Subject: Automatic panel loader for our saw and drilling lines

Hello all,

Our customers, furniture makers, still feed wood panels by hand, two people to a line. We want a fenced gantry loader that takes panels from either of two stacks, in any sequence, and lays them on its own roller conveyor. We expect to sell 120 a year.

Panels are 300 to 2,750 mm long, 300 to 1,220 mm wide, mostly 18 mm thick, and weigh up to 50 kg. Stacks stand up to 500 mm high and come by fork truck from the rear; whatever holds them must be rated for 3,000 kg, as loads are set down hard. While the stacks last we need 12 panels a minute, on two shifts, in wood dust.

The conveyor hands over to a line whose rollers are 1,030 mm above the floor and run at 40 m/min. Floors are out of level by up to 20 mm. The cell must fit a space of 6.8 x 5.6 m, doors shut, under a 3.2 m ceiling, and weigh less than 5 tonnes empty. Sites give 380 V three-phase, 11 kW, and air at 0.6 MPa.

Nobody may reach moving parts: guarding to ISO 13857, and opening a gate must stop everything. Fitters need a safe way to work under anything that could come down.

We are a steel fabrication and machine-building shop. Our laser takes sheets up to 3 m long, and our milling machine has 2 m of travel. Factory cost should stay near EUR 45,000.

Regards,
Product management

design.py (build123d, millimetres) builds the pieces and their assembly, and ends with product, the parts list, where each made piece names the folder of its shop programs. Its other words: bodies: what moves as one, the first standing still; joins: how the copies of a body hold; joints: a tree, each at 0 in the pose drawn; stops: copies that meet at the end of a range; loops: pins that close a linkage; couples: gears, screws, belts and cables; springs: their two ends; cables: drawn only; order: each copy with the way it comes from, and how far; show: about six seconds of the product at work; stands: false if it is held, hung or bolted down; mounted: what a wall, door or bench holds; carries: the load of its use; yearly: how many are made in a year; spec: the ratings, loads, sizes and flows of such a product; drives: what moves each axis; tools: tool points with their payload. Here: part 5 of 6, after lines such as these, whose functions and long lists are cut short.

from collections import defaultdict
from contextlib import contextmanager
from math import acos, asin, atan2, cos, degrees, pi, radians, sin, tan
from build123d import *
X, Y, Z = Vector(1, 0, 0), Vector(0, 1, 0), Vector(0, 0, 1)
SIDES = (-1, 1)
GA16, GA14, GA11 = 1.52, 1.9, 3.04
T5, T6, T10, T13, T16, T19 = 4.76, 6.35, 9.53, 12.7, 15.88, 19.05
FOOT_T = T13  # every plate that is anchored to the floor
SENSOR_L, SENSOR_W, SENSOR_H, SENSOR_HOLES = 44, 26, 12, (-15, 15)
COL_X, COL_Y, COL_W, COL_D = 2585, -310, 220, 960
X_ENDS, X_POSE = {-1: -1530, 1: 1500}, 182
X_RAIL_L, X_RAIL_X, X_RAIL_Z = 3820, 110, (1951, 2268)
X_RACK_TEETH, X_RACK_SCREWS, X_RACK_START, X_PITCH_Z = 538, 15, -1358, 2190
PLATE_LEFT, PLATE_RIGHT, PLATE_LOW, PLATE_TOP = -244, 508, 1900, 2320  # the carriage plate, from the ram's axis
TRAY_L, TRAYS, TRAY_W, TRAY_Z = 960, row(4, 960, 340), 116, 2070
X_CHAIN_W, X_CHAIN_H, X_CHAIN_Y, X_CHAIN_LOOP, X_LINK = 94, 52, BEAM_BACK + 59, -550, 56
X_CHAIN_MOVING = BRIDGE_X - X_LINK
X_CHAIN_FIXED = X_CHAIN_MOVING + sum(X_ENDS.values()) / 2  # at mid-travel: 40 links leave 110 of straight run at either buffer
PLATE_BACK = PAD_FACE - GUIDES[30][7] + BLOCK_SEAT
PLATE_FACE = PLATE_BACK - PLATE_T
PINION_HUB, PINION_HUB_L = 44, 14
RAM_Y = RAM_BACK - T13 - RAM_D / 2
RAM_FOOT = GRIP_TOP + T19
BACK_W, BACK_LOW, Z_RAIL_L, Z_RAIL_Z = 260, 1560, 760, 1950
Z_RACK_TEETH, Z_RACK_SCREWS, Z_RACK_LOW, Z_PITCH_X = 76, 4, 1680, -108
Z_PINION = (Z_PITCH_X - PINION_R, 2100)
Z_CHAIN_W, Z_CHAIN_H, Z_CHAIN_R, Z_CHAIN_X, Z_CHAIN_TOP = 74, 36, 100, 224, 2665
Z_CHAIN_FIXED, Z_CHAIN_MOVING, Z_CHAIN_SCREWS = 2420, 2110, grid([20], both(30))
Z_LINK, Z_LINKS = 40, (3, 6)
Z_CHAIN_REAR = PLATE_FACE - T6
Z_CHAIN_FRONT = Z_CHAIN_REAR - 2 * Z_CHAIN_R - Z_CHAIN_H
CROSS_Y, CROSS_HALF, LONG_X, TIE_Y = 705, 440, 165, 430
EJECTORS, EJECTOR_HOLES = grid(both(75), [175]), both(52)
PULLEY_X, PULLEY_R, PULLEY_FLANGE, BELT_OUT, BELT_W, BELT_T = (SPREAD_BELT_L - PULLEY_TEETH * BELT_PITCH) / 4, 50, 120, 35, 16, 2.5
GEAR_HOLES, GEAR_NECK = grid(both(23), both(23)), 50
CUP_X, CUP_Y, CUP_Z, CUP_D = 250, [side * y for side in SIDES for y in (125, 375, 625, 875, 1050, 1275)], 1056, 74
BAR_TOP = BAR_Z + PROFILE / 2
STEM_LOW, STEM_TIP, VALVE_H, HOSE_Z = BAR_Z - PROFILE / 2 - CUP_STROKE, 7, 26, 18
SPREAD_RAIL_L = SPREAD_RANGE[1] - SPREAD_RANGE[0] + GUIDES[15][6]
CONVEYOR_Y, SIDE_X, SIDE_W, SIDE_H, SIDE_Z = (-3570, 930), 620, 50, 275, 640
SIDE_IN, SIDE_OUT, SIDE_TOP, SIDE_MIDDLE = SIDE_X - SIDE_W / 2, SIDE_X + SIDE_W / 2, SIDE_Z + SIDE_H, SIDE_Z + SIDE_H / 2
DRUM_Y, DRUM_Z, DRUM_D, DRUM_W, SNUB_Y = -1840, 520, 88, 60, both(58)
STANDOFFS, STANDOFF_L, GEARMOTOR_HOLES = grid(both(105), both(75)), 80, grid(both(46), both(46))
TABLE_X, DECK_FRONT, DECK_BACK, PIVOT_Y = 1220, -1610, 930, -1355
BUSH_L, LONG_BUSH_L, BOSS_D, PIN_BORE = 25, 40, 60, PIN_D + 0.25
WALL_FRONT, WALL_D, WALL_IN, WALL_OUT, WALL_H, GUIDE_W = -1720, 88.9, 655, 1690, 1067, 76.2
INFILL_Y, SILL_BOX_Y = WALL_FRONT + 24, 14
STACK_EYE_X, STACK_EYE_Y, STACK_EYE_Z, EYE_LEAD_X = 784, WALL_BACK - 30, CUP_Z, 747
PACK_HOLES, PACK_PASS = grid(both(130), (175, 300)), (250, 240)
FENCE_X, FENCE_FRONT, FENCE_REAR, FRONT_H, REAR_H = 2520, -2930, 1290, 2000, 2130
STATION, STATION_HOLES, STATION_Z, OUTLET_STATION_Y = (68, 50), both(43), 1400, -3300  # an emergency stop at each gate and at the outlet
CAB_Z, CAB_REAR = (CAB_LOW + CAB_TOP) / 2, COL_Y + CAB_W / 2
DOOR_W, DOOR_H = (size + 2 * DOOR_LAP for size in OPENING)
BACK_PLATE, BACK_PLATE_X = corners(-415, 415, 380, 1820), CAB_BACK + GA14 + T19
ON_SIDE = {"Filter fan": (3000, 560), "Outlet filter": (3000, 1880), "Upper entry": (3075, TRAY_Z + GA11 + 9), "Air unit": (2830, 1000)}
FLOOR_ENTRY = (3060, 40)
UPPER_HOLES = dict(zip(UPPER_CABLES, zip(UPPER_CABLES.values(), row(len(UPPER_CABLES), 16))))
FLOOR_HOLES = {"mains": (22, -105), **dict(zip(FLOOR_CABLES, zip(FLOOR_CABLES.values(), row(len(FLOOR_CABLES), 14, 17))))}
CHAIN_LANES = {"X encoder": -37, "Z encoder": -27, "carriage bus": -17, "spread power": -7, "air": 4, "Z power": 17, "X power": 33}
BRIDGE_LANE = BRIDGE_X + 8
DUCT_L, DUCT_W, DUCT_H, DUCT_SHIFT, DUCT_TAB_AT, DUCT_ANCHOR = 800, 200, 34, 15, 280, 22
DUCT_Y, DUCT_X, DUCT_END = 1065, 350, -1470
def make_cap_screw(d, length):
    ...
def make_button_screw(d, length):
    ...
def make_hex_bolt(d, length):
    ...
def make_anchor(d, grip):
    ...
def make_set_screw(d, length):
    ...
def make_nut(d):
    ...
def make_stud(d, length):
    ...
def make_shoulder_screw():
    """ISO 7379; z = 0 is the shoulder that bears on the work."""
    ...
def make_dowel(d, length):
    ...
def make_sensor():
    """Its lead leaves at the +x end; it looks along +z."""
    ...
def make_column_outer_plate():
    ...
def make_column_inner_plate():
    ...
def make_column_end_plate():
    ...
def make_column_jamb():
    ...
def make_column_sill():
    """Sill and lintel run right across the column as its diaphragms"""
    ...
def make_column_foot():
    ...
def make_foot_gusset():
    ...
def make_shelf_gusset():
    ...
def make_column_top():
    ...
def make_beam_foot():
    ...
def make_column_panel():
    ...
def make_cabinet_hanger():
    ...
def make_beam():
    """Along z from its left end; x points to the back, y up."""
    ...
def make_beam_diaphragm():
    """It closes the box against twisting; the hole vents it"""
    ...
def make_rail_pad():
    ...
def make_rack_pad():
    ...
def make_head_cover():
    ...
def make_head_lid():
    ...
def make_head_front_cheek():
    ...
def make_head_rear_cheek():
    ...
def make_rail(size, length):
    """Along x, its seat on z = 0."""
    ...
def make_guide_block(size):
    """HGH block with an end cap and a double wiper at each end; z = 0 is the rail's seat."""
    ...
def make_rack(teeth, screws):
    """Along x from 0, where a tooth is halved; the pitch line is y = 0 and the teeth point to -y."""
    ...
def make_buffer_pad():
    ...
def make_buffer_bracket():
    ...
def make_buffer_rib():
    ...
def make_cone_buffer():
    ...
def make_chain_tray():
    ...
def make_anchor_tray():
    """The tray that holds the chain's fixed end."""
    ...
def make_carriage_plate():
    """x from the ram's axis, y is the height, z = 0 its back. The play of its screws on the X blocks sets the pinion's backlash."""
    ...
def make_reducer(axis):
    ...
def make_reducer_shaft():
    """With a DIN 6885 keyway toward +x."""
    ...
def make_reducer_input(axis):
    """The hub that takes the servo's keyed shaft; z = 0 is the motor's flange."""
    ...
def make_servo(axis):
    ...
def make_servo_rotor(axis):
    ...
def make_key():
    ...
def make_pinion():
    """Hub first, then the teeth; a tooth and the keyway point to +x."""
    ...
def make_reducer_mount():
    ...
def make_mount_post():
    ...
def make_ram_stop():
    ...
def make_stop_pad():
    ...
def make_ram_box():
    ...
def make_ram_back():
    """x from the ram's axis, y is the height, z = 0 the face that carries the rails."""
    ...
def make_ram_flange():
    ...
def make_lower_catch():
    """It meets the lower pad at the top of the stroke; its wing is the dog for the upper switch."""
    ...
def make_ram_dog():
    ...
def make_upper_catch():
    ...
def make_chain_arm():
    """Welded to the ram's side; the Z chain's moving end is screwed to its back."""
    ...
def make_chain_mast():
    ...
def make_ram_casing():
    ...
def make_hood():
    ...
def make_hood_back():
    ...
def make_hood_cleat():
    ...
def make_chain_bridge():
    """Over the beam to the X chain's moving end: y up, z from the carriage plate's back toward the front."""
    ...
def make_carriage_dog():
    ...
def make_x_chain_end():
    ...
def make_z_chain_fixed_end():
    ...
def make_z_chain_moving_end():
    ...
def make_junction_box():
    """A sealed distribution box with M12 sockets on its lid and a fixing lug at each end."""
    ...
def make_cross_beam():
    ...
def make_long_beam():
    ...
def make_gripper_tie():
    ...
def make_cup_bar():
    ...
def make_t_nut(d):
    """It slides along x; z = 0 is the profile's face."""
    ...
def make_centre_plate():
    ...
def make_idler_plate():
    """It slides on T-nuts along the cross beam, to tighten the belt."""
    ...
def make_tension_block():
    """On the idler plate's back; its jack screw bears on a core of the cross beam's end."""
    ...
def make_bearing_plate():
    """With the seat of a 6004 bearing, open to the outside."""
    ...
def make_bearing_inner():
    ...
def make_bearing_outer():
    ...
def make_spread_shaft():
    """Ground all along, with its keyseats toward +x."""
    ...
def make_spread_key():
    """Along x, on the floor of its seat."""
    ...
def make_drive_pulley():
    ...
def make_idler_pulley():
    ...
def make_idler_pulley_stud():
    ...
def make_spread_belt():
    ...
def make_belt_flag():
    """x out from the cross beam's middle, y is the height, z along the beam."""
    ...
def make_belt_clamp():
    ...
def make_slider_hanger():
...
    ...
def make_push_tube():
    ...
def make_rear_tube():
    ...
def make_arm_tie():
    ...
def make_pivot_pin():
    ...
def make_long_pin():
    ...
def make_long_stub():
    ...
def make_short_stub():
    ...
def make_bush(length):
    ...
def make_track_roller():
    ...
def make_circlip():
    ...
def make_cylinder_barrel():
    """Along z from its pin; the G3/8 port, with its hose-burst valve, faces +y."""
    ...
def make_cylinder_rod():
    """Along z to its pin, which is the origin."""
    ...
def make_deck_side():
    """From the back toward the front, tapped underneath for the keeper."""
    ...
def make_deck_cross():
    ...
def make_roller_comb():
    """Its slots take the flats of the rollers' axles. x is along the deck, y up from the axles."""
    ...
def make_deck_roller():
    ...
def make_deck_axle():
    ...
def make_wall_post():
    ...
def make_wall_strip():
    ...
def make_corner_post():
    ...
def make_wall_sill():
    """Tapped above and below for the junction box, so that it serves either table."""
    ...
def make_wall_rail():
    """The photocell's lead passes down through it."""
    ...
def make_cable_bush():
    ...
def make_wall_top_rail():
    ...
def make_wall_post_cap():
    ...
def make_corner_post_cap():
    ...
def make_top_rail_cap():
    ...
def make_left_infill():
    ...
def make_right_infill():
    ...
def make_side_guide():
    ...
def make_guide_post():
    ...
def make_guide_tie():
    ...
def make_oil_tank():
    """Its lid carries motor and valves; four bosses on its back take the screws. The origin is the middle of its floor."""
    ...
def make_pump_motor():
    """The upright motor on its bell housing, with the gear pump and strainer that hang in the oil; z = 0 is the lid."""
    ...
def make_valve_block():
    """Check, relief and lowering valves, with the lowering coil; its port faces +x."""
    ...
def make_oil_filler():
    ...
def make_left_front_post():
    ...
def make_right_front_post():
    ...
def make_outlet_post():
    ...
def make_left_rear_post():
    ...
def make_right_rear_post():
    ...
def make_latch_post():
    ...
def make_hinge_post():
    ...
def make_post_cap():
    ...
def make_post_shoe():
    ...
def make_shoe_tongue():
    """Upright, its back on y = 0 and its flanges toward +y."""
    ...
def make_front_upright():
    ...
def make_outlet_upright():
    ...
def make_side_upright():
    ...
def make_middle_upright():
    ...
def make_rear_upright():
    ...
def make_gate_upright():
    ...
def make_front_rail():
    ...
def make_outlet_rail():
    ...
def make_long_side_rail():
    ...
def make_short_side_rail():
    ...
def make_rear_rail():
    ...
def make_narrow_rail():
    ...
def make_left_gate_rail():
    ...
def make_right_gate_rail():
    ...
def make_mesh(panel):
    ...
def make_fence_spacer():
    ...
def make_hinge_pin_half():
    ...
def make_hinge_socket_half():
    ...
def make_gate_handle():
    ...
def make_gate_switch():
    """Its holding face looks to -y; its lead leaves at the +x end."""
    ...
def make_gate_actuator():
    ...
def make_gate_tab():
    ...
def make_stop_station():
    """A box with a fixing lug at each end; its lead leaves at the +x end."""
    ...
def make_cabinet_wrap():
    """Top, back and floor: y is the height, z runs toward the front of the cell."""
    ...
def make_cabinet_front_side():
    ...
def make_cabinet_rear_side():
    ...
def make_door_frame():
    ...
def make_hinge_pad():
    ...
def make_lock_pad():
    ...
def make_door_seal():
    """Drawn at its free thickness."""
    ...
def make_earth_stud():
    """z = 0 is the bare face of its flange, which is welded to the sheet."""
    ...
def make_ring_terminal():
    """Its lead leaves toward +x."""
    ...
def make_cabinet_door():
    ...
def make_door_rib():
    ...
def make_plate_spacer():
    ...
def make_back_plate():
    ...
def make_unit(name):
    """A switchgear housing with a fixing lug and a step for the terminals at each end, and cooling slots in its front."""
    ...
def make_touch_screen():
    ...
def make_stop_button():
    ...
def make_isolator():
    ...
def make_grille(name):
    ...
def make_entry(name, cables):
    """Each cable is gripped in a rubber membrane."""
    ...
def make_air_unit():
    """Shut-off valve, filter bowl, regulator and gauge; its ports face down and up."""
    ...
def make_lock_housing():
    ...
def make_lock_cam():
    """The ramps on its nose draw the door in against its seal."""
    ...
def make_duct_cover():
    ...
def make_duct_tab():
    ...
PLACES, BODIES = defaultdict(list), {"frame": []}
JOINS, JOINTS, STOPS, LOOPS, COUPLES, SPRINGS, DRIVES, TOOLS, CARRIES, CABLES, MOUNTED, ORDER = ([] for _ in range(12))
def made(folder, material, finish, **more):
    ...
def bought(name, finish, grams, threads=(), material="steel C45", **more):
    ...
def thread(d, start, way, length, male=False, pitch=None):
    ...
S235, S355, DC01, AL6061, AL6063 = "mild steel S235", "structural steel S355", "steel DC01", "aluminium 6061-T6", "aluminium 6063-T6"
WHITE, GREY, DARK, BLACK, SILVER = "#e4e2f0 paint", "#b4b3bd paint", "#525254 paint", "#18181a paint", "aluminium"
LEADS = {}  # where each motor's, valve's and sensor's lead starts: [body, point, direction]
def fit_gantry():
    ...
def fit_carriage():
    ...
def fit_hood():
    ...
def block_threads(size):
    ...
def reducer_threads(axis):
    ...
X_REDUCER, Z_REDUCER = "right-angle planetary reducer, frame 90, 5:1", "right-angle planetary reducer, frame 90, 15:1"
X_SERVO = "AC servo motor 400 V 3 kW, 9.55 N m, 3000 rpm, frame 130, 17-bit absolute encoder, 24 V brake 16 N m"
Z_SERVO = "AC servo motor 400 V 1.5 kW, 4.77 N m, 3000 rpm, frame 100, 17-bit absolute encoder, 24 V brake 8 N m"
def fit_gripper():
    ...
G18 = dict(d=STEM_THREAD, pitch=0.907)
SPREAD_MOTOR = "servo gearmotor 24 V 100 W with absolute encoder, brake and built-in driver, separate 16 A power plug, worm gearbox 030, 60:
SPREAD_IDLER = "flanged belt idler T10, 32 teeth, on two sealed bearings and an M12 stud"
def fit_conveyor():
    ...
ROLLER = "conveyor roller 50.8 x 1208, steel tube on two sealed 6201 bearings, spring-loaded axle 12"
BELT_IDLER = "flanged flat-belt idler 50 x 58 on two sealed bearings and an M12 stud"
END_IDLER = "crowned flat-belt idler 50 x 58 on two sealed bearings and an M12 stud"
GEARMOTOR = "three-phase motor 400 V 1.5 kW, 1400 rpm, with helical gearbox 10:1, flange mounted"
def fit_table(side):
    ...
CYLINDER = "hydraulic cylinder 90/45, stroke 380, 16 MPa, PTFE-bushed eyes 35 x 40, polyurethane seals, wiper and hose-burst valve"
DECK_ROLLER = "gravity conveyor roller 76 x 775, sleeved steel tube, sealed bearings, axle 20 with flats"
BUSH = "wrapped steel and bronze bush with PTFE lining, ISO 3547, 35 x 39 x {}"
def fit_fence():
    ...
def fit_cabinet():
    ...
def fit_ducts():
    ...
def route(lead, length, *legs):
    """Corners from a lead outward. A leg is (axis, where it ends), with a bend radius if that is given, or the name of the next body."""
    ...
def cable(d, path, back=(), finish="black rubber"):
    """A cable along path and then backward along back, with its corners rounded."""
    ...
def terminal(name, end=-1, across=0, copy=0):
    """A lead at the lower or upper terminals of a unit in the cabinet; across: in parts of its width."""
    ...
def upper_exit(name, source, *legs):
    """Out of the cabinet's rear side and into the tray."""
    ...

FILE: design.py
def x_chain(lane):
    """Legs through the X chain from its fixed end."""
    low, high = (z + GA11 + X_CHAIN_H / 2 for z in (TRAY_Z, PLATE_TOP))
    r = (high - low) / 2
    return route(["frame", (X_CHAIN_FIXED + 40, X_CHAIN_Y + lane, low), -X], 40 + X_LINK, "carriage", (X, X_CHAIN_LOOP - r, r), (Z, high, r), (X, X_POSE + X_CHAIN_MOVING - X_LINK))


def z_chain(lane):
    rear, front, top = Z_CHAIN_REAR - Z_CHAIN_H / 2, Z_CHAIN_FRONT + Z_CHAIN_H / 2, Z_CHAIN_TOP - Z_CHAIN_H / 2
    start = ["carriage", (X_POSE + Z_CHAIN_X + lane, rear, Z_CHAIN_FIXED + Z_LINKS[0] * Z_LINK - 12), Z]
    return route(start, 0, (Z, top, Z_CHAIN_R), (Y, front, Z_CHAIN_R), "ram", (Z, Z_CHAIN_MOVING + Z_LINKS[1] * Z_LINK))


def onward(path, *legs):
    return path[:-1] + route([*path[-1][:2], Z], 0, *legs)


def to_carriage(name, start, *legs):
    """From the tray through the X chain and over the bridge into the hood."""
    lane = CHAIN_LANES[name]
    return onward(onward(start, (X, X_CHAIN_FIXED + 160)) + x_chain(lane), (X, X_POSE + BRIDGE_LANE + lane), *legs)


def floor_exit(name, source, *legs):
    """Out of the cabinet's floor and along the ducts. With no legs, to the end of the last duct."""
    d, across = FLOOR_HOLES[name]
    lane = across - DUCT_SHIFT
    path = route(source, 50, (X, FLOOR_ENTRY[0] + across), (Y, FLOOR_ENTRY[1]), (Z, d / 2 + 0.3))
    return onward(path, *(legs or [(Y, DUCT_Y + lane), (X, DUCT_X - lane), (Y, DUCT_END - 10)]))


def lay_gantry_cables():
    c, shelf, behind = X_POSE, PLATE_TOP + 56, PLATE_FACE + 17
    for side in SIDES:
        cable(X_CHAIN_H - 8, x_chain(side * 22)[1:], finish="black plastic")
        cable(Z_CHAIN_H - 2, z_chain(side * 18), finish="black plastic")
    for axis in "XZ":
        for kind, across in (("power", -0.25), ("encoder", 0.25)):
            name = f"{axis} {kind}"
            d, lane = UPPER_HOLES[name][0], c + BRIDGE_LANE + CHAIN_LANES[name]
            legs = [(Z, shelf), (Y, behind)] if axis == "X" else [(Y, behind), (X, c - 20), (Z, shelf)]
            cable(d, to_carriage(name, upper_exit(name, terminal(f"{axis} drive", -1, across)), (Y, PLATE_BACK + 130)),
                  route(LEADS[axis, kind], 45 if kind == "power" else 80, *legs, (X, lane), (Y, behind + 70)))
    for side, name in zip(SIDES, ("left limit", "right limit")):
        cable(5, upper_exit(name, terminal("Controller", 1, 0.2 + 0.1 * side)), route(LEADS["x switch", side], 30, (Y, X_CHAIN_Y - 50), (Z, ON_SIDE["Upper entry"][1]), (X, 2200)))
    bus, out, *switch_sockets = LEADS["carriage box"][::-1]
    over = lambda socket, x: route(socket, 40, (X, x), (Z, shelf), (Y, behind))
    cable(9, to_carriage("carriage bus", upper_exit("carriage bus", terminal("Controller", 1, -0.3)), (Y, behind)), over(bus, bus[1].X))
    for end, socket in zip(SIDES, switch_sockets):
        start = route(LEADS["z switch", end], 10)
        start += route(["carriage", Vector(start[-1][1].X, PLATE_FACE - 3, Z_PINION[1] + 98 + 4 * end), X], 30, (X, c + 200))
        cable(5, onward(start, (Z, 2226 + 4 * end), (X, c + 402), (Y, socket[1].Y - 24), (Z, socket[1].Z)), route(socket, 24))

    # Air, the bus and the spread motor's power go on through the Z chain and down inside the ram's casing.
    off_bridge = [(Y, PLATE_BACK + 130), (Z, shelf), (Y, behind)]
    air_unit = lambda end: ["frame", Vector(ON_SIDE["Air unit"][0] + 24, CAB_REAR + 42, ON_SIDE["Air unit"][1] + 40 * end), Z * end]
    cable(10, route(air_unit(-1), ON_SIDE["Air unit"][1] - 40), finish="#2a5fb0 plastic")
    start = route(air_unit(1), 50, (Z, ON_SIDE["Upper entry"][1]), (Y, X_CHAIN_Y + 165), (X, 2330), (Y, X_CHAIN_Y + CHAIN_LANES["air"]))
    ports = [["ram", Vector(c + x + 26, RAM_Y + y, RAM_FOOT + 56), Z] for x, y in EJECTORS]
    down = lambda path, lane, x, z: onward(onward(path, (X, c + Z_CHAIN_X + lane - 70), (Y, Z_CHAIN_REAR - Z_CHAIN_H / 2), (X, c + Z_CHAIN_X + lane)) + z_chain(lane), (Z, Z_CHAIN_MOVING - 50), (X, c + x), (Z, z))
    tee = RAM_FOOT + 110
    cable(10, onward(down(to_carriage("air", start, *off_bridge), 14, 150, tee), (Y, ports[0][1].Y)), route(ports[0], 54), "#2a5fb0 plastic")
    cable(10, route(ports[1], 54), finish="#2a5fb0 plastic")
    trunk, motor, *valves = LEADS["gripper box"]
    cable(9, onward(down(onward(over(out, c + 480), (X, c + 300), (Z, shelf - 4)), -14, 172, trunk[1].Z + 40), (Y, trunk[1].Y)), route(trunk, 40))
    cable(7, route(LEADS["spread motor"], 30, (Z, motor[1].Z + 30), (X, motor[1].X)), route(motor, 30))
    power = LEADS["spread power"]
    start = to_carriage("spread power", upper_exit("spread power", terminal("Safety relay", 1)), *off_bridge)
    cable(8, onward(down(start, 0, 128, RAM_FOOT + 40), (Y, power[1].Y - 90), (X, power[1].X - 60), (Z, power[1].Z), (Y, power[1].Y)), route(power, 60))
    for side, (x, y), socket in zip(SIDES, EJECTORS, valves):
        cable(5, route(["ram", Vector(c + x - 26, RAM_Y + y, RAM_FOOT + 58), Z], 20, (Y, RAM_Y + CROSS_Y - 90), (X, socket[1].X), (Z, socket[1].Z + 70), (Y, socket[1].Y)), route(socket, 20))
        cups, port = LEADS["cups", side], ["ram", Vector(c + x, RAM_Y + y + 26, RAM_FOOT + 24), Y]
        if side > 0:
            cable(8, route(port, 60, (X, c + LONG_X + 60), (Y, RAM_Y + y + 200), (X, cups[0][1].X - 56), (Z, cups[0][1].Z), (Y, cups[-1][1].Y + 60)), route(cups[-1], 60))
        else:
            # To the moving row: a free arch 1 m long, from over the rear cross beam to the end of the bar, whose ends are never over 720 apart
            cable(8, route(port, 60, (X, c - LONG_X), (Y, RAM_Y + CROSS_Y)))
            end = cups[-1][1]
            CABLES[-1]["through"] += [["cup bar", Vector(end.X + 30, end.Y - 150, end.Z + 340), Y], ["cup bar", end + Vector(0, 90, 70), -Z], [cups[-1][0], end + Y * 30, -Y], [cups[-1][0], end, -Y]]
        CABLES.append({"d": 8, "finish": "black rubber", "through": cups})


def lay_floor_cables():
    for side, label in zip(SIDES, ("left", "right")):
        lid, tx, (trunk, eye, *switches) = LEADS["pack", side], side * TABLE_X, LEADS["table box", side]
        hole = Vector(lid.X + PACK_PASS[0], 0, PACK_PASS[1])
        feed = lambda name, source, y, z: onward(floor_exit(f"{label} {name}", source), (Y, y), (X, side * (WALL_IN + 40)), (Z, z))
        through = lambda lead, length, dx, dz, y: route(lead, length, (X, hole.X + dx), (Y, lid.Y + 67), (Z, hole.Z + dz), (Y, y))
        cable(12, feed("pump", terminal("Pump starter", copy=side > 0), -1560, hole.Z + 14), through(["frame", lid + Vector(67, 67, 200), X], 40, 10, 14, -1560))
        cable(6, feed("valve", terminal("Output module", -1, 0.15 * side), -1580, hole.Z - 4), through(["frame", lid + Vector(138, -18, 187), Z], 25, 22, -4, -1580))
        cable(8, onward(feed("bus", terminal("Controller", -1, 0.3 * side), -1600, trunk[1].Z + 60), (X, trunk[1].X), (Y, trunk[1].Y)), route(trunk, 30))
        cable(5, route(LEADS["stack", side], STACK_EYE_X - SENSOR_L / 2 - EYE_LEAD_X, (Z, eye[1].Z + 80), (Y, INFILL_Y + 8), (X, eye[1].X), (Y, eye[1].Y)), route(eye, 20))
        ways = {"lower switch": [(X, tx - 308), (Z, 70)], "upper switch": [(X, tx - 480), (Z, 3)]}
        for (name, legs), socket in zip(ways.items(), switches):
            cable(5, route(LEADS[name, side], 20, *legs, (Y, -1590), (Z, socket[1].Z + 24), (X, socket[1].X), (Y, socket[1].Y)), route(socket, 20))
        hose = route(["frame", lid + Vector(182, 18, 35), X], 20, (X, hole.X - 12), (Z, hole.Z - 12), (Y, -1540), (X, tx), (Z, 100), (Y, PIVOT_Y + 130), (Z, 8))
        first, second = (route(LEADS["cylinder", side, s], 55, (X, tx)) for s in SIDES)
        cable(14, onward(hose, (Y, first[-1][1].Y)), first)
        cable(14, second)
        gate, button = LEADS[f"{label} gate"], LEADS[f"{label} gate", "stop"]
        for kind, across, x, back in (("gate", 0.2, gate[1].X, route(gate, 30)), ("stop", 0.1, button[1].X + 70, route(button, STATION_Z - 140, (X, button[1].X + 70)))):
            d, hole_x = FLOOR_HOLES[f"{label} {kind}"]
            lane = DUCT_Y + hole_x - DUCT_SHIFT
            legs = [(Y, lane)] if side < 0 else [(Y, lane + 85), (X, FENCE_X + 160), (Y, lane + 36)]
            cable(d, floor_exit(f"{label} {kind}", terminal("Safety controller", -1, across * side), *legs, (X, x), (Y, back[0][1].Y)), back)
    path = onward(floor_exit("outlet stop", terminal("Safety controller")), (Y, DUCT_END - 230))
    cable(6, path, route(LEADS["outlet stop"], 150, (X, SIDE_OUT + 4), (Y, DUCT_END - 430), (Z, 3.3), (X, path[-1][1].X)))
    cable(12, onward(floor_exit("conveyor", terminal("Inverter")), (Y, -1610)), route(LEADS["conveyor motor"], 95, (Z, 6.3)))
    for name, across, legs in (("drop eye", 0.3, []), ("exit eye", 0.4, [(Z, SIDE_Z + 45), (X, SIDE_IN - 20)])):
        path = onward(floor_exit(name, terminal("Terminal strip", -1, across)), (Y, DUCT_END - 40))
        cable(5, path, route(LEADS[name], 150, *legs, (Y, DUCT_END - 40), (X, path[-1][1].X)))


def lay_cabinet_wiring():
    lane = BACK_PLATE_X + 240
    link = lambda d, a, b, shift=0: cable(d, route(a, 45, (X, lane + shift), (Y, b[1].Y)), route(b, 45, (X, lane + shift)), "dark grey plastic")
    door = lambda name, k: route(LEADS[name], 50, (Y, COL_Y + DOOR_W / 2 - 140), (Z, 1000 - 30 * k), "frame", (X, lane + 60))
    cable(22, route(["frame", Vector(FLOOR_ENTRY[0] + FLOOR_HOLES["mains"][1], FLOOR_ENTRY[1], 0), Z], 440), route(terminal("Terminal strip", -1, -0.3), 95, (Y, FLOOR_ENTRY[1])))
    for k, (name, d, end) in enumerate((("Isolator", 14, terminal("Terminal strip", 1, -0.3)), ("Isolator", 14, terminal("Mains filter", 1)), ("Stop button", 6, terminal("Safety controller", 1, 0.25)), ("Touch screen", 7, terminal("Controller", 1, 0.42)))):
        cable(d, onward(door(name, k), (Y, end[1].Y)), route(end, 50, (X, lane + 60)), "dark grey plastic")
    link(12, terminal("Mains filter"), terminal("Breaker block", 1))
    link(10, terminal("Breaker block", -1, -0.38), terminal("Drive contactor", 1), 12)
    link(10, terminal("Drive contactor"), terminal("Drive contactor", 1, copy=1), 24)
    for k, name in enumerate(("X drive", "Z drive", "Inverter")):
        link(8, terminal("Drive contactor", -1, 0.3 * (k - 1), 1), terminal(name, 1, -0.25), 36)
        link(5, terminal("Controller", 1, 0.08 * k - 0.2), terminal(name, 1, 0.25), -10)
        link(5, terminal("Safety controller", 1, 0.08 * k - 0.1), terminal(name, 1, 0.4), -36)
    for k in range(2):
        link(8, terminal("Breaker block", -1, 0.12 * k), terminal("Pump starter", 1, -0.2, k), 12)
        link(4, terminal("Output module", -1, 0.7 * k - 0.35), terminal("Pump starter", 1, 0.3, k), -20)
        link(4, terminal("Safety controller", -1, 0.1 * k + 0.35), terminal("Drive contactor", 1, 0.35, k), -28)
        link(7, terminal(("X drive", "Z drive")[k], 1), terminal("Braking resistor", 1, copy=k), 48)
    link(7, terminal("Breaker block", -1, 0.38), terminal("Power supply", 1))
    for k, end in enumerate((terminal("Controller", -1, 0.1), terminal("Safety controller", 1, -0.25), terminal("Terminal strip", 1, 0.3))):
        link(6, terminal("Power supply", -1, 0.25 * (k - 1)), end, 8 * k)
    link(8, terminal("Controller", -1, -0.1), terminal("Terminal strip", 1, 0.1), 30)
    link(7, terminal("Power supply", -1, 0.42), terminal("Safety relay", -1, 0.25), 24)
    link(5, terminal("Safety controller", -1, -0.4), terminal("Safety relay", -1, -0.25), -44)
    link(6, terminal("Safety relay", 1, 0.3), terminal("Output module", 1, -0.25), 56)
    link(5, terminal("Controller", -1, 0.42), terminal("Output module", 1, 0.25), -52)
    link(5, terminal("Controller", -1, -0.42), terminal("Safety controller", 1, -0.42), -60)
    for k, (name, legs) in enumerate((("door earth", [(X, lane + 130), "frame"]), ("cabinet earth", [(Y, COL_Y + 340), (X, lane + 130)]))):
        bar = terminal("Terminal strip", 1, 0.2 + 0.03 * k)
        cable(5, route(LEADS[name], 60, *legs, (Z, bar[1].Z + 70), (Y, bar[1].Y), (X, bar[1].X)), route(bar, 30), "#7fae2a plastic")
    cable(5, route(LEADS["Filter fan"], 30, (Z, 640)), route(terminal("Terminal strip", 1, 0.42), 55, (X, ON_SIDE["Filter fan"][0])), "dark grey plastic")


fit_gantry()
fit_carriage()
fit_gripper()
fit_ducts()
fit_conveyor()
fit_table(-1)
fit_table(1)
fit_fence()
fit_cabinet()
fit_hood()
lay_gantry_cables()
lay_floor_cables()
lay_cabinet_wiring()


def copies(piece, shape):
    return [place * shape for place in PLACES[piece]]


if __name__ == "__main__":
    assembly = Compound(children=[
        *copies("Limit switch", make_sensor()),  # Limit switch
        *copies("Anchor M20", make_anchor(20, FOOT_T)),  # Anchor M20
        *copies("Anchor M12", make_anchor(12, FOOT_T)),  # Anchor M12
        *copies("Photocell", make_sensor()),  # Photocell
        *copies("Column outer plate", make_column_outer_plate()),  # Column outer plate
        *copies("Column inner plate", make_column_inner_plate()),  # Column inner plate
        *copies("Column end plate", make_column_end_plate()),  # Column end plate
        *copies("Column jamb", make_column_jamb()),  # Column jamb
        *copies("Column sill", make_column_sill()),  # Column sill
        *copies("Column top", make_column_top()),  # Column top
        *copies("Column foot", make_column_foot()),  # Column foot
        *copies("Foot gusset", make_foot_gusset()),  # Foot gusset
        *copies("Shelf gusset", make_shelf_gusset()),  # Shelf gusset
        *copies("Cabinet hanger", make_cabinet_hanger()),  # Cabinet hanger
        *copies("Column panel", make_column_panel()),  # Column panel
        *copies("Beam", make_beam()),  # Beam
        *copies("Beam diaphragm", make_beam_diaphragm()),  # Beam diaphragm
        *copies("Beam foot", make_beam_foot()),  # Beam foot
        *copies("Rail pad", make_rail_pad()),  # Rail pad
        *copies("Rack pad", make_rack_pad()),  # Rack pad
        *copies("Buffer pad", make_buffer_pad()),  # Buffer pad
        *copies("Head cover", make_head_cover()),  # Head cover
        *copies("Head lid", make_head_lid()),  # Head lid
        *copies("Head front cheek", make_head_front_cheek()),  # Head front cheek
        *copies("Head rear cheek", make_head_rear_cheek()),  # Head rear cheek
        *copies("X rail", make_rail(30, X_RAIL_L)),  # X rail
        *copies("X rack", make_rack(X_RACK_TEETH, X_RACK_SCREWS)),  # X rack
        *copies("Buffer bracket", make_buffer_bracket()),  # Buffer bracket
        *copies("Buffer rib", make_buffer_rib()),  # Buffer rib
        *copies("Cone buffer", make_cone_buffer()),  # Cone buffer
        *copies("Chain tray", make_chain_tray()),  # Chain tray
        *copies("Anchor tray", make_anchor_tray()),  # Anchor tray
        *copies("X block", make_guide_block(30)),  # X block
        *copies("Z block", make_guide_block(25)),  # Z block
        *copies("Z rail", make_rail(25, Z_RAIL_L)),  # Z rail
        *copies("Z rack", make_rack(Z_RACK_TEETH, Z_RACK_SCREWS)),  # Z rack
        *copies("Carriage plate", make_carriage_plate()),  # Carriage plate
        *copies("Reducer X", make_reducer("X")),  # Reducer X
        *copies("Reducer shaft X", make_reducer_shaft()),  # Reducer shaft X
        *copies("Reducer input X", make_reducer_input("X")),  # Reducer input X
        *copies("Reducer Z", make_reducer("Z")),  # Reducer Z
        *copies("Reducer shaft Z", make_reducer_shaft()),  # Reducer shaft Z
        *copies("Reducer input Z", make_reducer_input("Z")),  # Reducer input Z
        *copies("Servo X", make_servo("X")),  # Servo X
        *copies("Servo rotor X", make_servo_rotor("X")),  # Servo rotor X
        *copies("Servo Z", make_servo("Z")),  # Servo Z
        *copies("Servo rotor Z", make_servo_rotor("Z")),  # Servo rotor Z
        *copies("Key 6x6x32", make_key()),  # Key 6x6x32
        *copies("Pinion", make_pinion()),  # Pinion
        *copies("Reducer mount", make_reducer_mount()),  # Reducer mount
        *copies("Mount post", make_mount_post()),  # Mount post
        *copies("Ram stop", make_ram_stop()),  # Ram stop
        *copies("Stop pad", make_stop_pad()),  # Stop pad
        *copies("Ram box", make_ram_box()),  # Ram box
        *copies("Ram back", make_ram_back()),  # Ram back
        *copies("Ram flange", make_ram_flange()),  # Ram flange
        *copies("Lower catch", make_lower_catch()),  # Lower catch
        *copies("Ram dog", make_ram_dog()),  # Ram dog
        *copies("Upper catch", make_upper_catch()),  # Upper catch
        *copies("Chain arm", make_chain_arm()),  # Chain arm
        *copies("Chain mast", make_chain_mast()),  # Chain mast
        *copies("Chain bridge", make_chain_bridge()),  # Chain bridge
        *copies("Carriage dog", make_carriage_dog()),  # Carriage dog
        *copies("Ram casing", make_ram_casing()),  # Ram casing
        *copies("Hood", make_hood()),  # Hood
        *copies("Hood back", make_hood_back()),  # Hood back
        *copies("Hood cleat", make_hood_cleat()),  # Hood cleat
        *copies("X chain end", make_x_chain_end()),  # X chain end
        *copies("Z chain fixed end", make_z_chain_fixed_end()),  # Z chain fixed end
        *copies("Z chain moving end", make_z_chain_moving_end()),  # Z chain moving end
        *copies("Junction box", make_junction_box()),  # Junction box
        *copies("Cross beam", make_cross_beam()),  # Cross beam
        *copies("Long beam", make_long_beam()),  # Long beam
        *copies("Gripper tie", make_gripper_tie()),  # Gripper tie
        *copies("Cup bar", make_cup_bar()),  # Cup bar
        *copies("T-nut M4", make_t_nut(4)),  # T-nut M4
        *copies("T-nut M6", make_t_nut(6)),  # T-nut M6
        *copies("T-nut M8", make_t_nut(8)),  # T-nut M8
        *copies("Centre plate", make_centre_plate()),  # Centre plate
        *copies("Idler plate", make_idler_plate()),  # Idler plate
        *copies("Tension block", make_tension_block()),  # Tension block
        *copies("Bearing plate", make_bearing_plate()),  # Bearing plate
        *copies("Bearing inner ring", make_bearing_inner()),  # Bearing inner ring
        *copies("Bearing outer ring", make_bearing_outer()),  # Bearing outer ring
        *copies("Spread shaft", make_spread_shaft()),  # Spread shaft
        *copies("Key 6x6x25", make_spread_key()),  # Key 6x6x25
        *copies("Drive pulley", make_drive_pulley()),  # Drive pulley
        *copies("Idler pulley", make_idler_pulley()),  # Idler pulley
        *copies("Idler pulley stud", make_idler_pulley_stud()),  # Idler pulley stud
        *copies("Spread belt", make_spread_belt()),  # Spread belt
        *copies("Belt flag", make_belt_flag()),  # Belt flag
        *copies("Belt clamp", make_belt_clamp()),  # Belt clamp
        *copies("Slider hanger", make_slider_hanger()),  # Slider hanger
        *copies("Fixed hanger", make_fixed_hanger()),  # Fixed hanger
        *copies("End stop", make_end_stop()),  # End stop
        *copies("Spread rail", make_rail(15, SPREAD_RAIL_L)),  # Spread rail
        *copies("Spread block", make_guide_block(15)),  # Spread block
        *copies("Spread gearbox", make_spread_gearbox()),  # Spread gearbox
        *copies("Spread hub", make_spread_hub()),  # Spread hub
        *copies("Cup clamp", make_cup_clamp()),  # Cup clamp
        *copies("Stem bush", make_stem_bush()),  # Stem bush
        *copies("Cup stem", make_cup_stem()),  # Cup stem
        *copies("Cup spring", make_cup_spring()),  # Cup spring
        *copies("Suction cup", make_suction_cup()),  # Suction cup
        *copies("Cup valve", make_cup_valve()),  # Cup valve
        *copies("Hose plug", make_hose_plug()),  # Hose plug
        *copies("Ejector", make_ejector()),  # Ejector
        *copies("Side beam", make_side_beam()),  # Side beam
        *copies("Beam cap", make_beam_cap()),  # Beam cap
        *copies("End cover", make_end_cover()),  # End cover
        *copies("Roller holder", make_roller_holder()),  # Roller holder
        *copies("Roller sleeve", make_roller_sleeve()),  # Roller sleeve

        *copies("Roller shell", make_roller_shell()),  # Roller shell
        *copies("Roller axle", make_roller_axle()),  # Roller axle
        *copies("Spacer bar", make_spacer_bar()),  # Spacer bar
        *copies("Idler rail", make_idler_rail()),  # Idler rail
        *copies("Belt idler", make_belt_idler()),  # Belt idler
        *copies("Belt idler stud", make_belt_idler_stud()),  # Belt idler stud
        *copies("End idler", make_end_idler()),  # End idler
        *copies("End idler stud", make_belt_idler_stud()),  # End idler stud
        *copies("Flat belt", make_flat_belt()),  # Flat belt
        *copies("Drive plate", make_drive_plate()),  # Drive plate
        *copies("Take-up lug", make_take_up_lug()),  # Take-up lug
        *copies("Nip guard", make_nip_guard()),  # Nip guard
        *copies("Nip guard end", make_nip_guard_end()),  # Nip guard end
        *copies("Guard spacer", make_guard_spacer()),  # Guard spacer
        *copies("Motor plate", make_motor_plate()),  # Motor plate
        *copies("Standoff", make_standoff()),  # Standoff
        *copies("Gearmotor", make_gearmotor()),  # Gearmotor
        *copies("Gearmotor shaft", make_gearmotor_shaft()),  # Gearmotor shaft
        *copies("Belt drum", make_belt_drum()),  # Belt drum
        *copies("Guide strip", make_guide_strip()),  # Guide strip
        *copies("Strip bracket", make_strip_bracket()),  # Strip bracket
        *copies("Leg", make_leg()),  # Leg
        *copies("Inner leg", make_inner_leg()),  # Inner leg
        *copies("Leg top", make_leg_top()),  # Leg top
        *copies("Leg gusset", make_leg_gusset()),  # Leg gusset
        *copies("Leg beam", make_leg_beam()),  # Leg beam
        *copies("Leg foot", make_leg_foot()),  # Leg foot
        *copies("Upper jack lug", make_upper_jack_lug()),  # Upper jack lug
        *copies("Lower jack lug", make_lower_jack_lug()),  # Lower jack lug
        *copies("Base side", make_base_side()),  # Base side
        *copies("Hold-down post", make_hold_down_post()),  # Hold-down post
        *copies("Hold-down rail", make_hold_down_rail()),  # Hold-down rail
        *copies("Prop", make_prop()),  # Prop
        *copies("Prop lug", make_prop_lug()),  # Prop lug
        *copies("Track keeper", make_track_keeper()),  # Track keeper
        *copies("Base cross", make_base_cross()),  # Base cross
        *copies("Pivot cross", make_pivot_cross()),  # Pivot cross
        *copies("Cylinder beam", make_cylinder_beam()),  # Cylinder beam
        *copies("Switch cross", make_switch_cross()),  # Switch cross
        *copies("Switch tab", make_switch_tab()),  # Switch tab
        *copies("Anchor tab", make_anchor_tab()),  # Anchor tab
        *copies("Pivot lug", make_pivot_lug()),  # Pivot lug
        *copies("Base lug", make_base_lug()),  # Base lug
        *copies("Barrel lug", make_barrel_lug()),  # Barrel lug
        *copies("Rod lug", make_rod_lug()),  # Rod lug
        *copies("Inner arm", make_inner_arm()),  # Inner arm
        *copies("Pivot boss", make_pivot_boss()),  # Pivot boss
        *copies("Outer arm", make_outer_arm()),  # Outer arm
        *copies("Push tube", make_push_tube()),  # Push tube
        *copies("Rear tube", make_rear_tube()),  # Rear tube
        *copies("Arm tie", make_arm_tie()),  # Arm tie
        *copies("Pivot pin", make_pivot_pin()),  # Pivot pin
        *copies("Long pin", make_long_pin()),  # Long pin
        *copies("Long stub", make_long_stub()),  # Long stub
        *copies("Short stub", make_short_stub()),  # Short stub
        *copies("Arm bush", make_bush(BUSH_L)),  # Arm bush
        *copies("Wheel bush", make_bush(LONG_BUSH_L)),  # Wheel bush
        *copies("Pivot bush", make_bush(LONG_BUSH_L)),  # Pivot bush
        *copies("Track roller", make_track_roller()),  # Track roller
        *copies("Circlip 35", make_circlip()),  # Circlip 35
        *copies("Cylinder barrel", make_cylinder_barrel()),  # Cylinder barrel
        *copies("Cylinder rod", make_cylinder_rod()),  # Cylinder rod
        *copies("Deck side", make_deck_side()),  # Deck side
        *copies("Deck cross", make_deck_cross()),  # Deck cross
        *copies("Roller comb", make_roller_comb()),  # Roller comb
        *copies("Deck roller", make_deck_roller()),  # Deck roller
        *copies("Deck axle", make_deck_axle()),  # Deck axle
        *copies("Wall post", make_wall_post()),  # Wall post
        *copies("Wall strip", make_wall_strip()),  # Wall strip
        *copies("Photocell tab", make_photocell_tab()),  # Photocell tab
        *copies("Corner post", make_corner_post()),  # Corner post
        *copies("Wall sill", make_wall_sill()),  # Wall sill
        *copies("Wall rail", make_wall_rail()),  # Wall rail
        *copies("Cable bush", make_cable_bush()),  # Cable bush
        *copies("Wall top rail", make_wall_top_rail()),  # Wall top rail
        *copies("Wall post cap", make_wall_post_cap()),  # Wall post cap
        *copies("Corner post cap", make_corner_post_cap()),  # Corner post cap
        *copies("Top rail cap", make_top_rail_cap()),  # Top rail cap
        *copies("Left infill", make_left_infill()),  # Left infill
        *copies("Right infill", make_right_infill()),  # Right infill
        *copies("Side guide", make_side_guide()),  # Side guide
        *copies("Guide post", make_guide_post()),  # Guide post
        *copies("Guide tie", make_guide_tie()),  # Guide tie
        *copies("Oil tank", make_oil_tank()),  # Oil tank
        *copies("Pump motor", make_pump_motor()),  # Pump motor
        *copies("Valve block", make_valve_block()),  # Valve block
        *copies("Oil filler", make_oil_filler()),  # Oil filler
        *copies("Left front post", make_left_front_post()),  # Left front post
        *copies("Right front post", make_right_front_post()),  # Right front post
        *copies("Outlet post", make_outlet_post()),  # Outlet post
        *copies("Left rear post", make_left_rear_post()),  # Left rear post
        *copies("Right rear post", make_right_rear_post()),  # Right rear post
        *copies("Latch post", make_latch_post()),  # Latch post
        *copies("Hinge post", make_hinge_post()),  # Hinge post
        *copies("Post cap", make_post_cap()),  # Post cap
        *copies("Post shoe", make_post_shoe()),  # Post shoe
        *copies("Shoe tongue", make_shoe_tongue()),  # Shoe tongue
        *copies("Front upright", make_front_upright()),  # Front upright
        *copies("Outlet upright", make_outlet_upright()),  # Outlet upright
        *copies("Side upright", make_side_upright()),  # Side upright
        *copies("Middle upright", make_middle_upright()),  # Middle upright
        *copies("Rear upright", make_rear_upright()),  # Rear upright
        *copies("Gate upright", make_gate_upright()),  # Gate upright
        *copies("Front rail", make_front_rail()),  # Front rail
        *copies("Outlet rail", make_outlet_rail()),  # Outlet rail
        *copies("Long side rail", make_long_side_rail()),  # Long side rail
        *copies("Short side rail", make_short_side_rail()),  # Short side rail
        *copies("Rear rail", make_rear_rail()),  # Rear rail
        *copies("Narrow rail", make_narrow_rail()),  # Narrow rail
        *copies("Left gate rail", make_left_gate_rail()),  # Left gate rail
        *copies("Right gate rail", make_right_gate_rail()),  # Right gate rail
        *copies("Front mesh", make_mesh("Front")),  # Front mesh
        *copies("Outlet mesh", make_mesh("Outlet")),  # Outlet mesh
        *copies("Long side mesh", make_mesh("Long side")),  # Long side mesh
        *copies("Short side mesh", make_mesh("Short side")),  # Short side mesh
        *copies("Rear mesh", make_mesh("Rear")),  # Rear mesh
        *copies("Narrow mesh", make_mesh("Narrow")),  # Narrow mesh
        *copies("Left gate mesh", make_mesh("Left gate")),  # Left gate mesh
        *copies("Right gate mesh", make_mesh("Right gate")),  # Right gate mesh
        *copies("Fence spacer", make_fence_spacer()),  # Fence spacer
        *copies("Hinge pin half", make_hinge_pin_half()),  # Hinge pin half
        *copies("Hinge socket half", make_hinge_socket_half()),  # Hinge socket half
        *copies("Gate handle", make_gate_handle()),  # Gate handle
        *copies("Gate switch", make_gate_switch()),  # Gate switch
        *copies("Gate actuator", make_gate_actuator()),  # Gate actuator
        *copies("Gate tab", make_gate_tab()),  # Gate tab
        *copies("Stop station", make_stop_station()),  # Stop station
        *copies("Cabinet wrap", make_cabinet_wrap()),  # Cabinet wrap
        *copies("Cabinet front side", make_cabinet_front_side()),  # Cabinet front side
        *copies("Cabinet rear side", make_cabinet_rear_side()),  # Cabinet rear side
        *copies("Door frame", make_door_frame()),  # Door frame
        *copies("Cabinet door", make_cabinet_door()),  # Cabinet door
        *copies("Door rib", make_door_rib()),  # Door rib
        *copies("Hinge pad", make_hinge_pad()),  # Hinge pad
        *copies("Lock pad", make_lock_pad()),  # Lock pad
        *copies("Door seal", make_door_seal()),  # Door seal
        *copies("Earth stud", make_earth_stud()),  # Earth stud
        *copies("Ring terminal", make_ring_terminal()),  # Ring terminal
        *copies("Plate spacer", make_plate_spacer()),  # Plate spacer
        *copies("Back plate", make_back_plate()),  # Back plate
        *copies("Duct cover", make_duct_cover()),  # Duct cover
        *copies("Duct tab", make_duct_tab()),  # Duct tab
        *copies("X drive", make_unit("X drive")),  # X drive
        *copies("Z drive", make_unit("Z drive")),  # Z drive
        *copies("Inverter", make_unit("Inverter")),  # Inverter
        *copies("Braking resistor", make_unit("Braking resistor")),  # Braking resistor
        *copies("Controller", make_unit("Controller")),  # Controller
        *copies("Safety controller", make_unit("Safety controller")),  # Safety controller
        *copies("Safety relay", make_unit("Safety relay")),  # Safety relay
        *copies("Output module", make_unit("Output module")),  # Output module
        *copies("Power supply", make_unit("Power supply")),  # Power supply
        *copies("Drive contactor", make_unit("Drive contactor")),  # Drive contactor
        *copies("Pump starter", make_unit("Pump starter")),  # Pump starter
        *copies("Breaker block", make_unit("Breaker block")),  # Breaker block
        *copies("Mains filter", make_unit("Mains filter")),  # Mains filter
        *copies("Terminal strip", make_unit("Terminal strip")),  # Terminal strip
        *copies("Touch screen", make_touch_screen()),  # Touch screen
        *copies("Stop button", make_stop_button()),  # Stop button
        *copies("Isolator", make_isolator()),  # Isolator
        *copies("Filter fan", make_grille("Filter fan")),  # Filter fan
        *copies("Outlet filter", make_grille("Outlet filter")),  # Outlet filter
        *copies("Upper entry", make_entry("Upper entry", UPPER_HOLES)),  # Upper entry
        *copies("Floor entry", make_entry("Floor entry", FLOOR_HOLES)),  # Floor entry
        *copies("Air unit", make_air_unit()),  # Air unit
        *copies("Lock housing", make_lock_housing()),  # Lock housing
        *copies("Lock cam", make_lock_cam()),  # Lock cam
        *copies("Button screw M6x8", make_button_screw(6, 8)),  # Button screw M6x8
        *copies("Button screw M6x10", make_button_screw(6, 10)),  # Button screw M6x10
        *copies("Button screw M6x18", make_button_screw(6, 18)),  # Button screw M6x18
        *copies("Button screw M6x25", make_button_screw(6, 25)),  # Button screw M6x25
        *copies("Button screw M8x12", make_button_screw(8, 12)),  # Button screw M8x12
        *copies("Button screw M8x14", make_button_screw(8, 14)),  # Button screw M8x14
        *copies("Button screw M8x20", make_button_screw(8, 20)),  # Button screw M8x20
        *copies("Button screw M8x22", make_button_screw(8, 22)),  # Button screw M8x22
        *copies("Button screw M8x25", make_button_screw(8, 25)),  # Button screw M8x25
        *copies("Cap screw M4x8", make_cap_screw(4, 8)),  # Cap screw M4x8
        *copies("Cap screw M4x10", make_cap_screw(4, 10)),  # Cap screw M4x10
        *copies("Cap screw M4x12", make_cap_screw(4, 12)),  # Cap screw M4x12
        *copies("Cap screw M4x18", make_cap_screw(4, 18)),  # Cap screw M4x18
        *copies("Cap screw M5x12", make_cap_screw(5, 12)),  # Cap screw M5x12
        *copies("Cap screw M6x14", make_cap_screw(6, 14)),  # Cap screw M6x14
        *copies("Cap screw M6x16", make_cap_screw(6, 16)),  # Cap screw M6x16
        *copies("Cap screw M6x25", make_cap_screw(6, 25)),  # Cap screw M6x25
        *copies("Cap screw M6x30", make_cap_screw(6, 30)),  # Cap screw M6x30
        *copies("Cap screw M6x45", make_cap_screw(6, 45)),  # Cap screw M6x45
        *copies("Cap screw M6x80", make_cap_screw(6, 80)),  # Cap screw M6x80
        *copies("Cap screw M8x14", make_cap_screw(8, 14)),  # Cap screw M8x14
        *copies("Cap screw M8x20", make_cap_screw(8, 20)),  # Cap screw M8x20
        *copies("Cap screw M8x25", make_cap_screw(8, 25)),  # Cap screw M8x25
        *copies("Cap screw M8x30", make_cap_screw(8, 30)),  # Cap screw M8x30
        *copies("Cap screw M8x40", make_cap_screw(8, 40)),  # Cap screw M8x40
        *copies("Cap screw M8x55", make_cap_screw(8, 55)),  # Cap screw M8x55
        *copies("Cap screw M8x60", make_cap_screw(8, 60)),  # Cap screw M8x60
        *copies("Cap screw M8x130", make_cap_screw(8, 130)),  # Cap screw M8x130
        *copies("Cap screw M10x20", make_cap_screw(10, 20)),  # Cap screw M10x20
        *copies("Cap screw M10x25", make_cap_screw(10, 25)),  # Cap screw M10x25
        *copies("Cap screw M10x30", make_cap_screw(10, 30)),  # Cap screw M10x30
        *copies("Cap screw M10x40", make_cap_screw(10, 40)),  # Cap screw M10x40
        *copies("Cap screw M10x45", make_cap_screw(10, 45)),  # Cap screw M10x45
        *copies("Cap screw M10x100", make_cap_screw(10, 100)),  # Cap screw M10x100
        *copies("Cap screw M16x35", make_cap_screw(16, 35)),  # Cap screw M16x35
        *copies("Dowel 8x30", make_dowel(8, 30)),  # Dowel 8x30
        *copies("Dowel 12x36", make_dowel(12, 36)),  # Dowel 12x36
        *copies("Hex bolt M10x80", make_hex_bolt(10, 80)),  # Hex bolt M10x80
        *copies("Hex bolt M12x40", make_hex_bolt(12, 40)),  # Hex bolt M12x40
        *copies("Hex bolt M12x60", make_hex_bolt(12, 60)),  # Hex bolt M12x60
        *copies("Nut M6", make_nut(6)),  # Nut M6
        *copies("Nut M8", make_nut(8)),  # Nut M8
        *copies("Nut M16", make_nut(16)),  # Nut M16
        *copies("Set screw M6x8", make_set_screw(6, 8)),  # Set screw M6x8
        *copies("Shoulder screw 12x16", make_shoulder_screw()),  # Shoulder screw 12x16
        *copies("Stud M16x200", make_stud(16, 200)),  # Stud M16x200
    ])

product = {
    "name": "Gantry panel loader",
    "yearly": 120,
    "pieces": {
        "Limit switch": bought("inductive proximity switch, flat block, 24 V PNP, Sn 8 mm", "dark grey plastic", 40, material="PBT-GF30"),
        "Anchor M20": bought("concrete screw M20 x 160, its part above the floor", "zinc steel", 150),
        "Anchor M12": bought("concrete screw M12 x 100, its part above the floor", "zinc steel", 30),
        "Photocell": bought("diffuse photocell with background suppression, flat block, 24 V PNP, 1.5 m", "dark grey plastic", 40, material="PBT-GF30"),
        "Column outer plate": made("column_outer_plate", S235, WHITE),
        "Column inner plate": made("column_inner_plate", S235, WHITE),
        "Column end plate": made("column_end_plate", S235, WHITE),
        "Column jamb": made("column_jamb", S235, WHITE),
        "Column sill": made("column_sill", S235, WHITE),
        "Column top": made("column_top", S235, WHITE),
        "Column foot": made("column_foot", S235, GREY),
        "Foot gusset": made("foot_gusset", S235, WHITE),
        "Shelf gusset": made("shelf_gusset", S235, WHITE),
        "Cabinet hanger": made("cabinet_hanger", S235, WHITE),
        "Column panel": made("column_panel", DC01, WHITE),
        "Beam": made("beam", S235, WHITE),
        "Beam diaphragm": made("beam_diaphragm", S235, WHITE),
        "Beam foot": made("beam_foot", S235, WHITE),
        "Rail pad": made("rail_pad", S235, WHITE),
        "Rack pad": made("rack_pad", S235, WHITE),
        "Buffer pad": made("buffer_pad", S235, WHITE),
        "Head cover": made("head_cover", DC01, WHITE),
        "Head lid": made("head_lid", DC01, WHITE),
        "Head front cheek": made("head_front_cheek", DC01, WHITE),
        "Head rear cheek": made("head_rear_cheek", DC01, WHITE),
        "X rail": bought("profile rail HGR30 x 3820", "steel", 17100),
        "X rack": bought("rack module 2, 25 x 40, run of 3380, hardened and ground, quality 6", "steel", 24500),
        "Buffer bracket": made("buffer_bracket", S235, BLACK),
        "Buffer rib": made("buffer_rib", S235, BLACK),
        "Cone buffer": bought("conical rubber buffer 56 x 55, M10 stud", "black rubber", 130, [thread(10, (0, 0, 0), -Z, 12, True)], "rubber NR"),
        "Chain tray": made("chain_tray", DC01, WHITE),
        "Anchor tray": made("anchor_tray", DC01, WHITE),
        "X block": bought("ball guide block HGH30CA with double wipers", "dark steel", 880, block_threads(30)),
        "Z block": bought("ball guide block HGH25CA with double wipers", "dark steel", 510, block_threads(25)),
        "Z rail": bought("profile rail HGR25 x 760", "steel", 2440),
        "Z rack": bought("rack module 2, 25 x 40 x 478, hardened and ground, quality 6", "steel", 3400),
        "Carriage plate": made("carriage_plate", S235, DARK),
        "Reducer X": bought(X_REDUCER, "black paint", 4600, reducer_threads("X")),
        "Reducer shaft X": bought(X_REDUCER, "steel", 1100),
        "Reducer input X": bought(X_REDUCER, "steel", 700),
        "Reducer Z": bought(Z_REDUCER, "black paint", 4900, reducer_threads("Z")),
        "Reducer shaft Z": bought(Z_REDUCER, "steel", 1100),
        "Reducer input Z": bought(Z_REDUCER, "steel", 700),
        "Servo X": bought(X_SERVO, "#d6d6da paint", 12000),
        "Servo rotor X": bought(X_SERVO, "steel", 3500),
        "Servo Z": bought(Z_SERVO, "#d6d6da paint", 4700),
        "Servo rotor Z": bought(Z_SERVO, "steel", 1300),
        "Key 6x6x32": bought("parallel key DIN 6885 B 6 x 6 x 32", "steel", 9),
        "Pinion": bought("pinion module 2, 32 teeth, bore 22 with keyway, hardened and ground", "steel", 650, [thread(6, (PINION_HUB / 2, 0, 8), -X, 8.2)]),
        "Reducer mount": made("reducer_mount", S235, DARK),
        "Mount post": made("mount_post", AL6061, SILVER),
        "Ram stop": made("ram_stop", S235, DARK),
        "Stop pad": bought("polyurethane buffer 20 x 15, M6 stud", "#c8a040 plastic", 12, [thread(6, (0, 0, 0), -Z, 10, True)], "TPU"),
        "Ram box": made("ram_box", S235, DARK),
        "Ram back": made("ram_back", S235, DARK),
        "Ram flange": made("ram_flange", S235, DARK),
        "Lower catch": made("lower_catch", S235, DARK),
        "Ram dog": made("ram_dog", S235, DARK),
        "Upper catch": made("upper_catch", S235, DARK),
        "Chain arm": made("chain_arm", S235, DARK),
        "Chain mast": made("chain_mast", S235, DARK),
        "Chain bridge": made("chain_bridge", DC01, WHITE),
        "Carriage dog": made("carriage_dog", S235, WHITE),
        "Ram casing": made("ram_casing", DC01, WHITE),
        "Hood": made("hood", DC01, WHITE),
        "Hood back": made("hood_back", DC01, WHITE),
        "Hood cleat": made("hood_cleat", S235, DARK),
        "X chain end": bought("energy chain 84 x 42, R 125, 40 links of 56 (2.24 m): end bracket and end link", "black plastic", 140, material="PA6-GF30"),
        "Z chain fixed end": bought("energy chain 64 x 26, R 100, 0.9 m: fixed end bracket and three links", "black plastic", 140, material="PA6-GF30"),
        "Z chain moving end": bought("energy chain 64 x 26, R 100, 0.9 m: moving end bracket and six links", "black plastic", 260, material="PA6-GF30"),
        "Junction box": bought("sensor and valve distribution box, 24 V fieldbus, four M12 sockets, IP67", "light grey plastic", 260, material="PBT-GF30"),
        "Cross beam": made("cross_beam", AL6063, SILVER),
        "Long beam": made("long_beam", AL6063, SILVER),
        "Gripper tie": made("gripper_tie", AL6063, SILVER),
        "Cup bar": made("cup_bar", AL6063, SILVER),
        "T-nut M4": bought("T-slot nut, slot 8, M4", "zinc steel", 15, [thread(4, (0, 0, -0.8), -Z, 8.2)]),
        "T-nut M6": bought("T-slot nut, slot 8, M6", "zinc steel", 14, [thread(6, (0, 0, -0.8), -Z, 8.2)]),
        "T-nut M8": bought("T-slot nut, slot 8, M8", "zinc steel", 13, [thread(8, (0, 0, -0.8), -Z, 8.2)]),
        "Centre plate": made("centre_plate", AL6061, SILVER),
        "Idler plate": made("idler_plate", AL6061, SILVER),
        "Tension block": made("tension_block", AL6061, SILVER),
        "Bearing plate": made("bearing_plate", AL6061, SILVER),
        "Bearing inner ring": {"bought": "BEARING 6004"},
        "Bearing outer ring": {"bought": "BEARING 6004"},
        "Spread shaft": made("spread_shaft", "steel C45", "steel"),
        "Key 6x6x25": bought("parallel key DIN 6885 A 6 x 6 x 25", "steel", 7),
        "Drive pulley": bought("flanged belt pulley T10, 32 teeth, bore 20, with keyway and set screw", "black plastic", 480, [thread(6, (20, 0, BELT_OUT - T16), -X, 7.2)], AL6061),
        "Idler pulley": bought(SPREAD_IDLER, "black plastic", 480, material=AL6061),
        "Idler pulley stud": bought(SPREAD_IDLER, "zinc steel", 100, [thread(12, (0, 0, 0), -Z, 15, True)]),
        "Spread belt": bought("toothed belt 16 T10 x 2310, steel cords", "black rubber", 170, material="TPU"),
        "Belt flag": made("belt_flag", "aluminium 5052-H32", WHITE),
        "Belt clamp": bought("belt clamping plate 16 T10", "aluminium", 55, material=AL6061),
        "Slider hanger": made("slider_hanger", AL6061, SILVER),
        "Fixed hanger": made("fixed_hanger", AL6061, SILVER),
        "End stop": made("end_stop", AL6061, SILVER),
        "Spread rail": bought("profile rail HGR15 x 541", "steel", 780),
        "Spread block": bought("ball guide block HGH15CA", "dark steel", 180, block_threads(15)),
        "Spread gearbox": bought(SPREAD_MOTOR, "#a9a8b0 paint", 2100, [thread(6, (x, y, 0), Z, 14) for x, y in GEAR_HOLES], "aluminium A380"),
        "Spread hub": bought(SPREAD_MOTOR, "steel", 400, [thread(6, (0, 19, 65), -Y, 6.2)]),
        "Cup clamp": made("cup_clamp", AL6063, "black anodised aluminium"),
        "Stem bush": bought("sintered bronze bush 12 x 16 x 40", "bronze", 24, material="sintered bronze"),
        "Cup stem": made("cup_stem", "stainless steel 303", "stainless steel", threads=[thread(start=(0, 0, z), way=way, length=STEM_TIP - 2, male=True, **G18) for z, way in ((-2, -Z), (BAR_TOP - STEM_LOW + 2, Z))]),
        "Cup spring": made("cup_spring", "spring steel", "blackened steel"),
        "Suction cup": bought("bellows suction cup 74, nitrile, with long G1/8 fitting", "black rubber", 75, [thread(start=(0, 0, STEM_LOW - CUP_Z), way=-Z, length=9, **G18)], "rubber NBR"),
        "Cup valve": bought("vacuum flow valve G1/8 with push-in tee for 8 mm hose", "black plastic", 28, [thread(start=(0, 0, 0), way=Z, length=9, **G18)], "brass C360"),
        "Hose plug": bought("blanking plug for 8 mm push-in fittings", "black plastic", 1, material="PBT-GF30"),
        "Ejector": bought("compact vacuum ejector 24 V 3 W, 180 l/min, with blow-off valve, filter and vacuum switch", "dark grey plastic", 380, material="PA6-GF30"),
        "Side beam": made("side_beam", AL6063, SILVER),
        "Beam cap": made("beam_cap", S235, BLACK),
        "End cover": made("end_cover", DC01, WHITE),
        "Roller holder": made("roller_holder", "PA6-GF30", "black plastic"),
        "Roller sleeve": made("roller_sleeve", "rubber NBR", "#74747e rubber"),
        "Roller shell": bought(ROLLER, "zinc steel", 2350, material=S235),
        "Roller axle": bought(ROLLER, "steel", 1130),
        "Spacer bar": made("spacer_bar", AL6061, SILVER),
        "Idler rail": made("idler_rail", AL6061, SILVER),
        "Belt idler": bought(BELT_IDLER, "light grey plastic", 170, material="PA6-GF30"),
        "Belt idler stud": bought(BELT_IDLER, "zinc steel", 125, [thread(12, (0, 0, 0), -Z, 12, True)]),
        "End idler": bought(END_IDLER, "light grey plastic", 170, material="PA6-GF30"),
        "End idler stud": bought(END_IDLER, "zinc steel", 125, [thread(12, (0, 0, 0), -Z, 12, True)]),
        "Flat belt": bought("flat drive belt 50 x 2, polyester cord, spliced in place", "#9a9aa0 rubber", 1100, material="rubber NBR"),
        "Drive plate": made("drive_plate", S235, GREY),
        "Take-up lug": made("take_up_lug", S235, GREY),
        "Nip guard": made("nip_guard", DC01, GREY),
        "Nip guard end": made("nip_guard_end", DC01, GREY),
        "Guard spacer": made("guard_spacer", S235, GREY),
        "Motor plate": made("motor_plate", S235, GREY),
        "Standoff": made("standoff", S235, "zinc steel"),
        "Gearmotor": bought(GEARMOTOR, "#48484b paint", 24000, [thread(8, (x, y, 0), Z, 18) for x, y in GEARMOTOR_HOLES], "aluminium A380"),
        "Gearmotor shaft": bought(GEARMOTOR, "steel", 1500),
        "Belt drum": made("belt_drum", "steel C45", "steel", threads=[thread(6, (26, 0, DRUM_W / 2), -X, 12.2)]),
        "Guide strip": made("guide_strip", AL6061, SILVER),
        "Strip bracket": made("strip_bracket", S235, BLACK),
        "Leg": made("leg", S235, WHITE),
        "Inner leg": made("inner_leg", S235, WHITE),
        "Leg top": made("leg_top", S235, WHITE),
        "Leg gusset": made("leg_gusset", S235, WHITE),
        "Leg beam": made("leg_beam", S235, WHITE),
        "Leg foot": made("leg_foot", S235, WHITE),
        "Upper jack lug": made("upper_jack_lug", S235, WHITE),
        "Lower jack lug": made("lower_jack_lug", S235, WHITE),
        "Base side": made("base_side", S355, GREY),
        "Hold-down post": made("hold_down_post", S355, GREY),
        "Hold-down rail": made("hold_down_rail", S355, GREY),
        "Prop": made("prop", S235, GREY),
        "Prop lug": made("prop_lug", S235, GREY),
        "Track keeper": made("track_keeper", S235, GREY),
        "Base cross": made("base_cross", S355, GREY),
        "Pivot cross": made("pivot_cross", S355, GREY),
        "Cylinder beam": made("cylinder_beam", S355, GREY),
        "Switch cross": made("switch_cross", S355, GREY),
        "Switch tab": made("switch_tab", S235, GREY),
        "Anchor tab": made("anchor_tab", S235, GREY),
        "Pivot lug": made("pivot_lug", S355, GREY),
        "Base lug": made("base_lug", S355, GREY),
        "Barrel lug": made("barrel_lug", S355, GREY),
        "Rod lug": made("rod_lug", S355, GREY),
        "Inner arm": made("inner_arm", S355, GREY),
        "Pivot boss": made("pivot_boss", S355, GREY),
        "Outer arm": made("outer_arm", S355, GREY),
        "Push tube": made("push_tube", S355, GREY),
        "Rear tube": made("rear_tube", S355, GREY),
        "Arm tie": made("arm_tie", S235, GREY),
        "Pivot pin": made("pivot_pin", "steel C45", "steel"),
        "Long pin": made("long_pin", "steel C45", "steel"),
        "Long stub": made("long_stub", S355, GREY),
        "Short stub": made("short_stub", S355, GREY),
        "Arm bush": bought(BUSH.format(BUSH_L), "bronze", 44, material="phosphor bronze"),
        "Wheel bush": bought(BUSH.format(LONG_BUSH_L), "bronze", 70, material="phosphor bronze"),
        "Pivot bush": bought(BUSH.format(LONG_BUSH_L), "bronze", 70, material="phosphor bronze"),
        "Track roller": made("track_roller", "alloy steel 42CrMo4", "blackened steel"),
        "Circlip 35": bought("circlip DIN 471 35 x 1.5", "blackened steel", 4, material="spring steel", flexible=True),
        "Cylinder barrel": bought(CYLINDER, "#2c2c2e paint", 15800),
        "Cylinder rod": bought(CYLINDER, "chrome", 9700),
        "Deck side": made("deck_side", S355, GREY),
        "Deck cross": made("deck_cross", S355, GREY),
        "Roller comb": made("roller_comb", S235, GREY),
        "Deck roller": bought(DECK_ROLLER, "#66666e plastic", 4200, material=S235),
        "Deck axle": bought(DECK_ROLLER, "zinc steel", 1950),
        "Wall post": made("wall_post", S235, WHITE),
        "Wall strip": made("wall_strip", S235, WHITE),
        "Photocell tab": made("photocell_tab", S235, WHITE),
        "Corner post": made("corner_post", S235, WHITE),
        "Wall sill": made("wall_sill", S235, WHITE),
        "Wall rail": made("wall_rail", S235, WHITE),
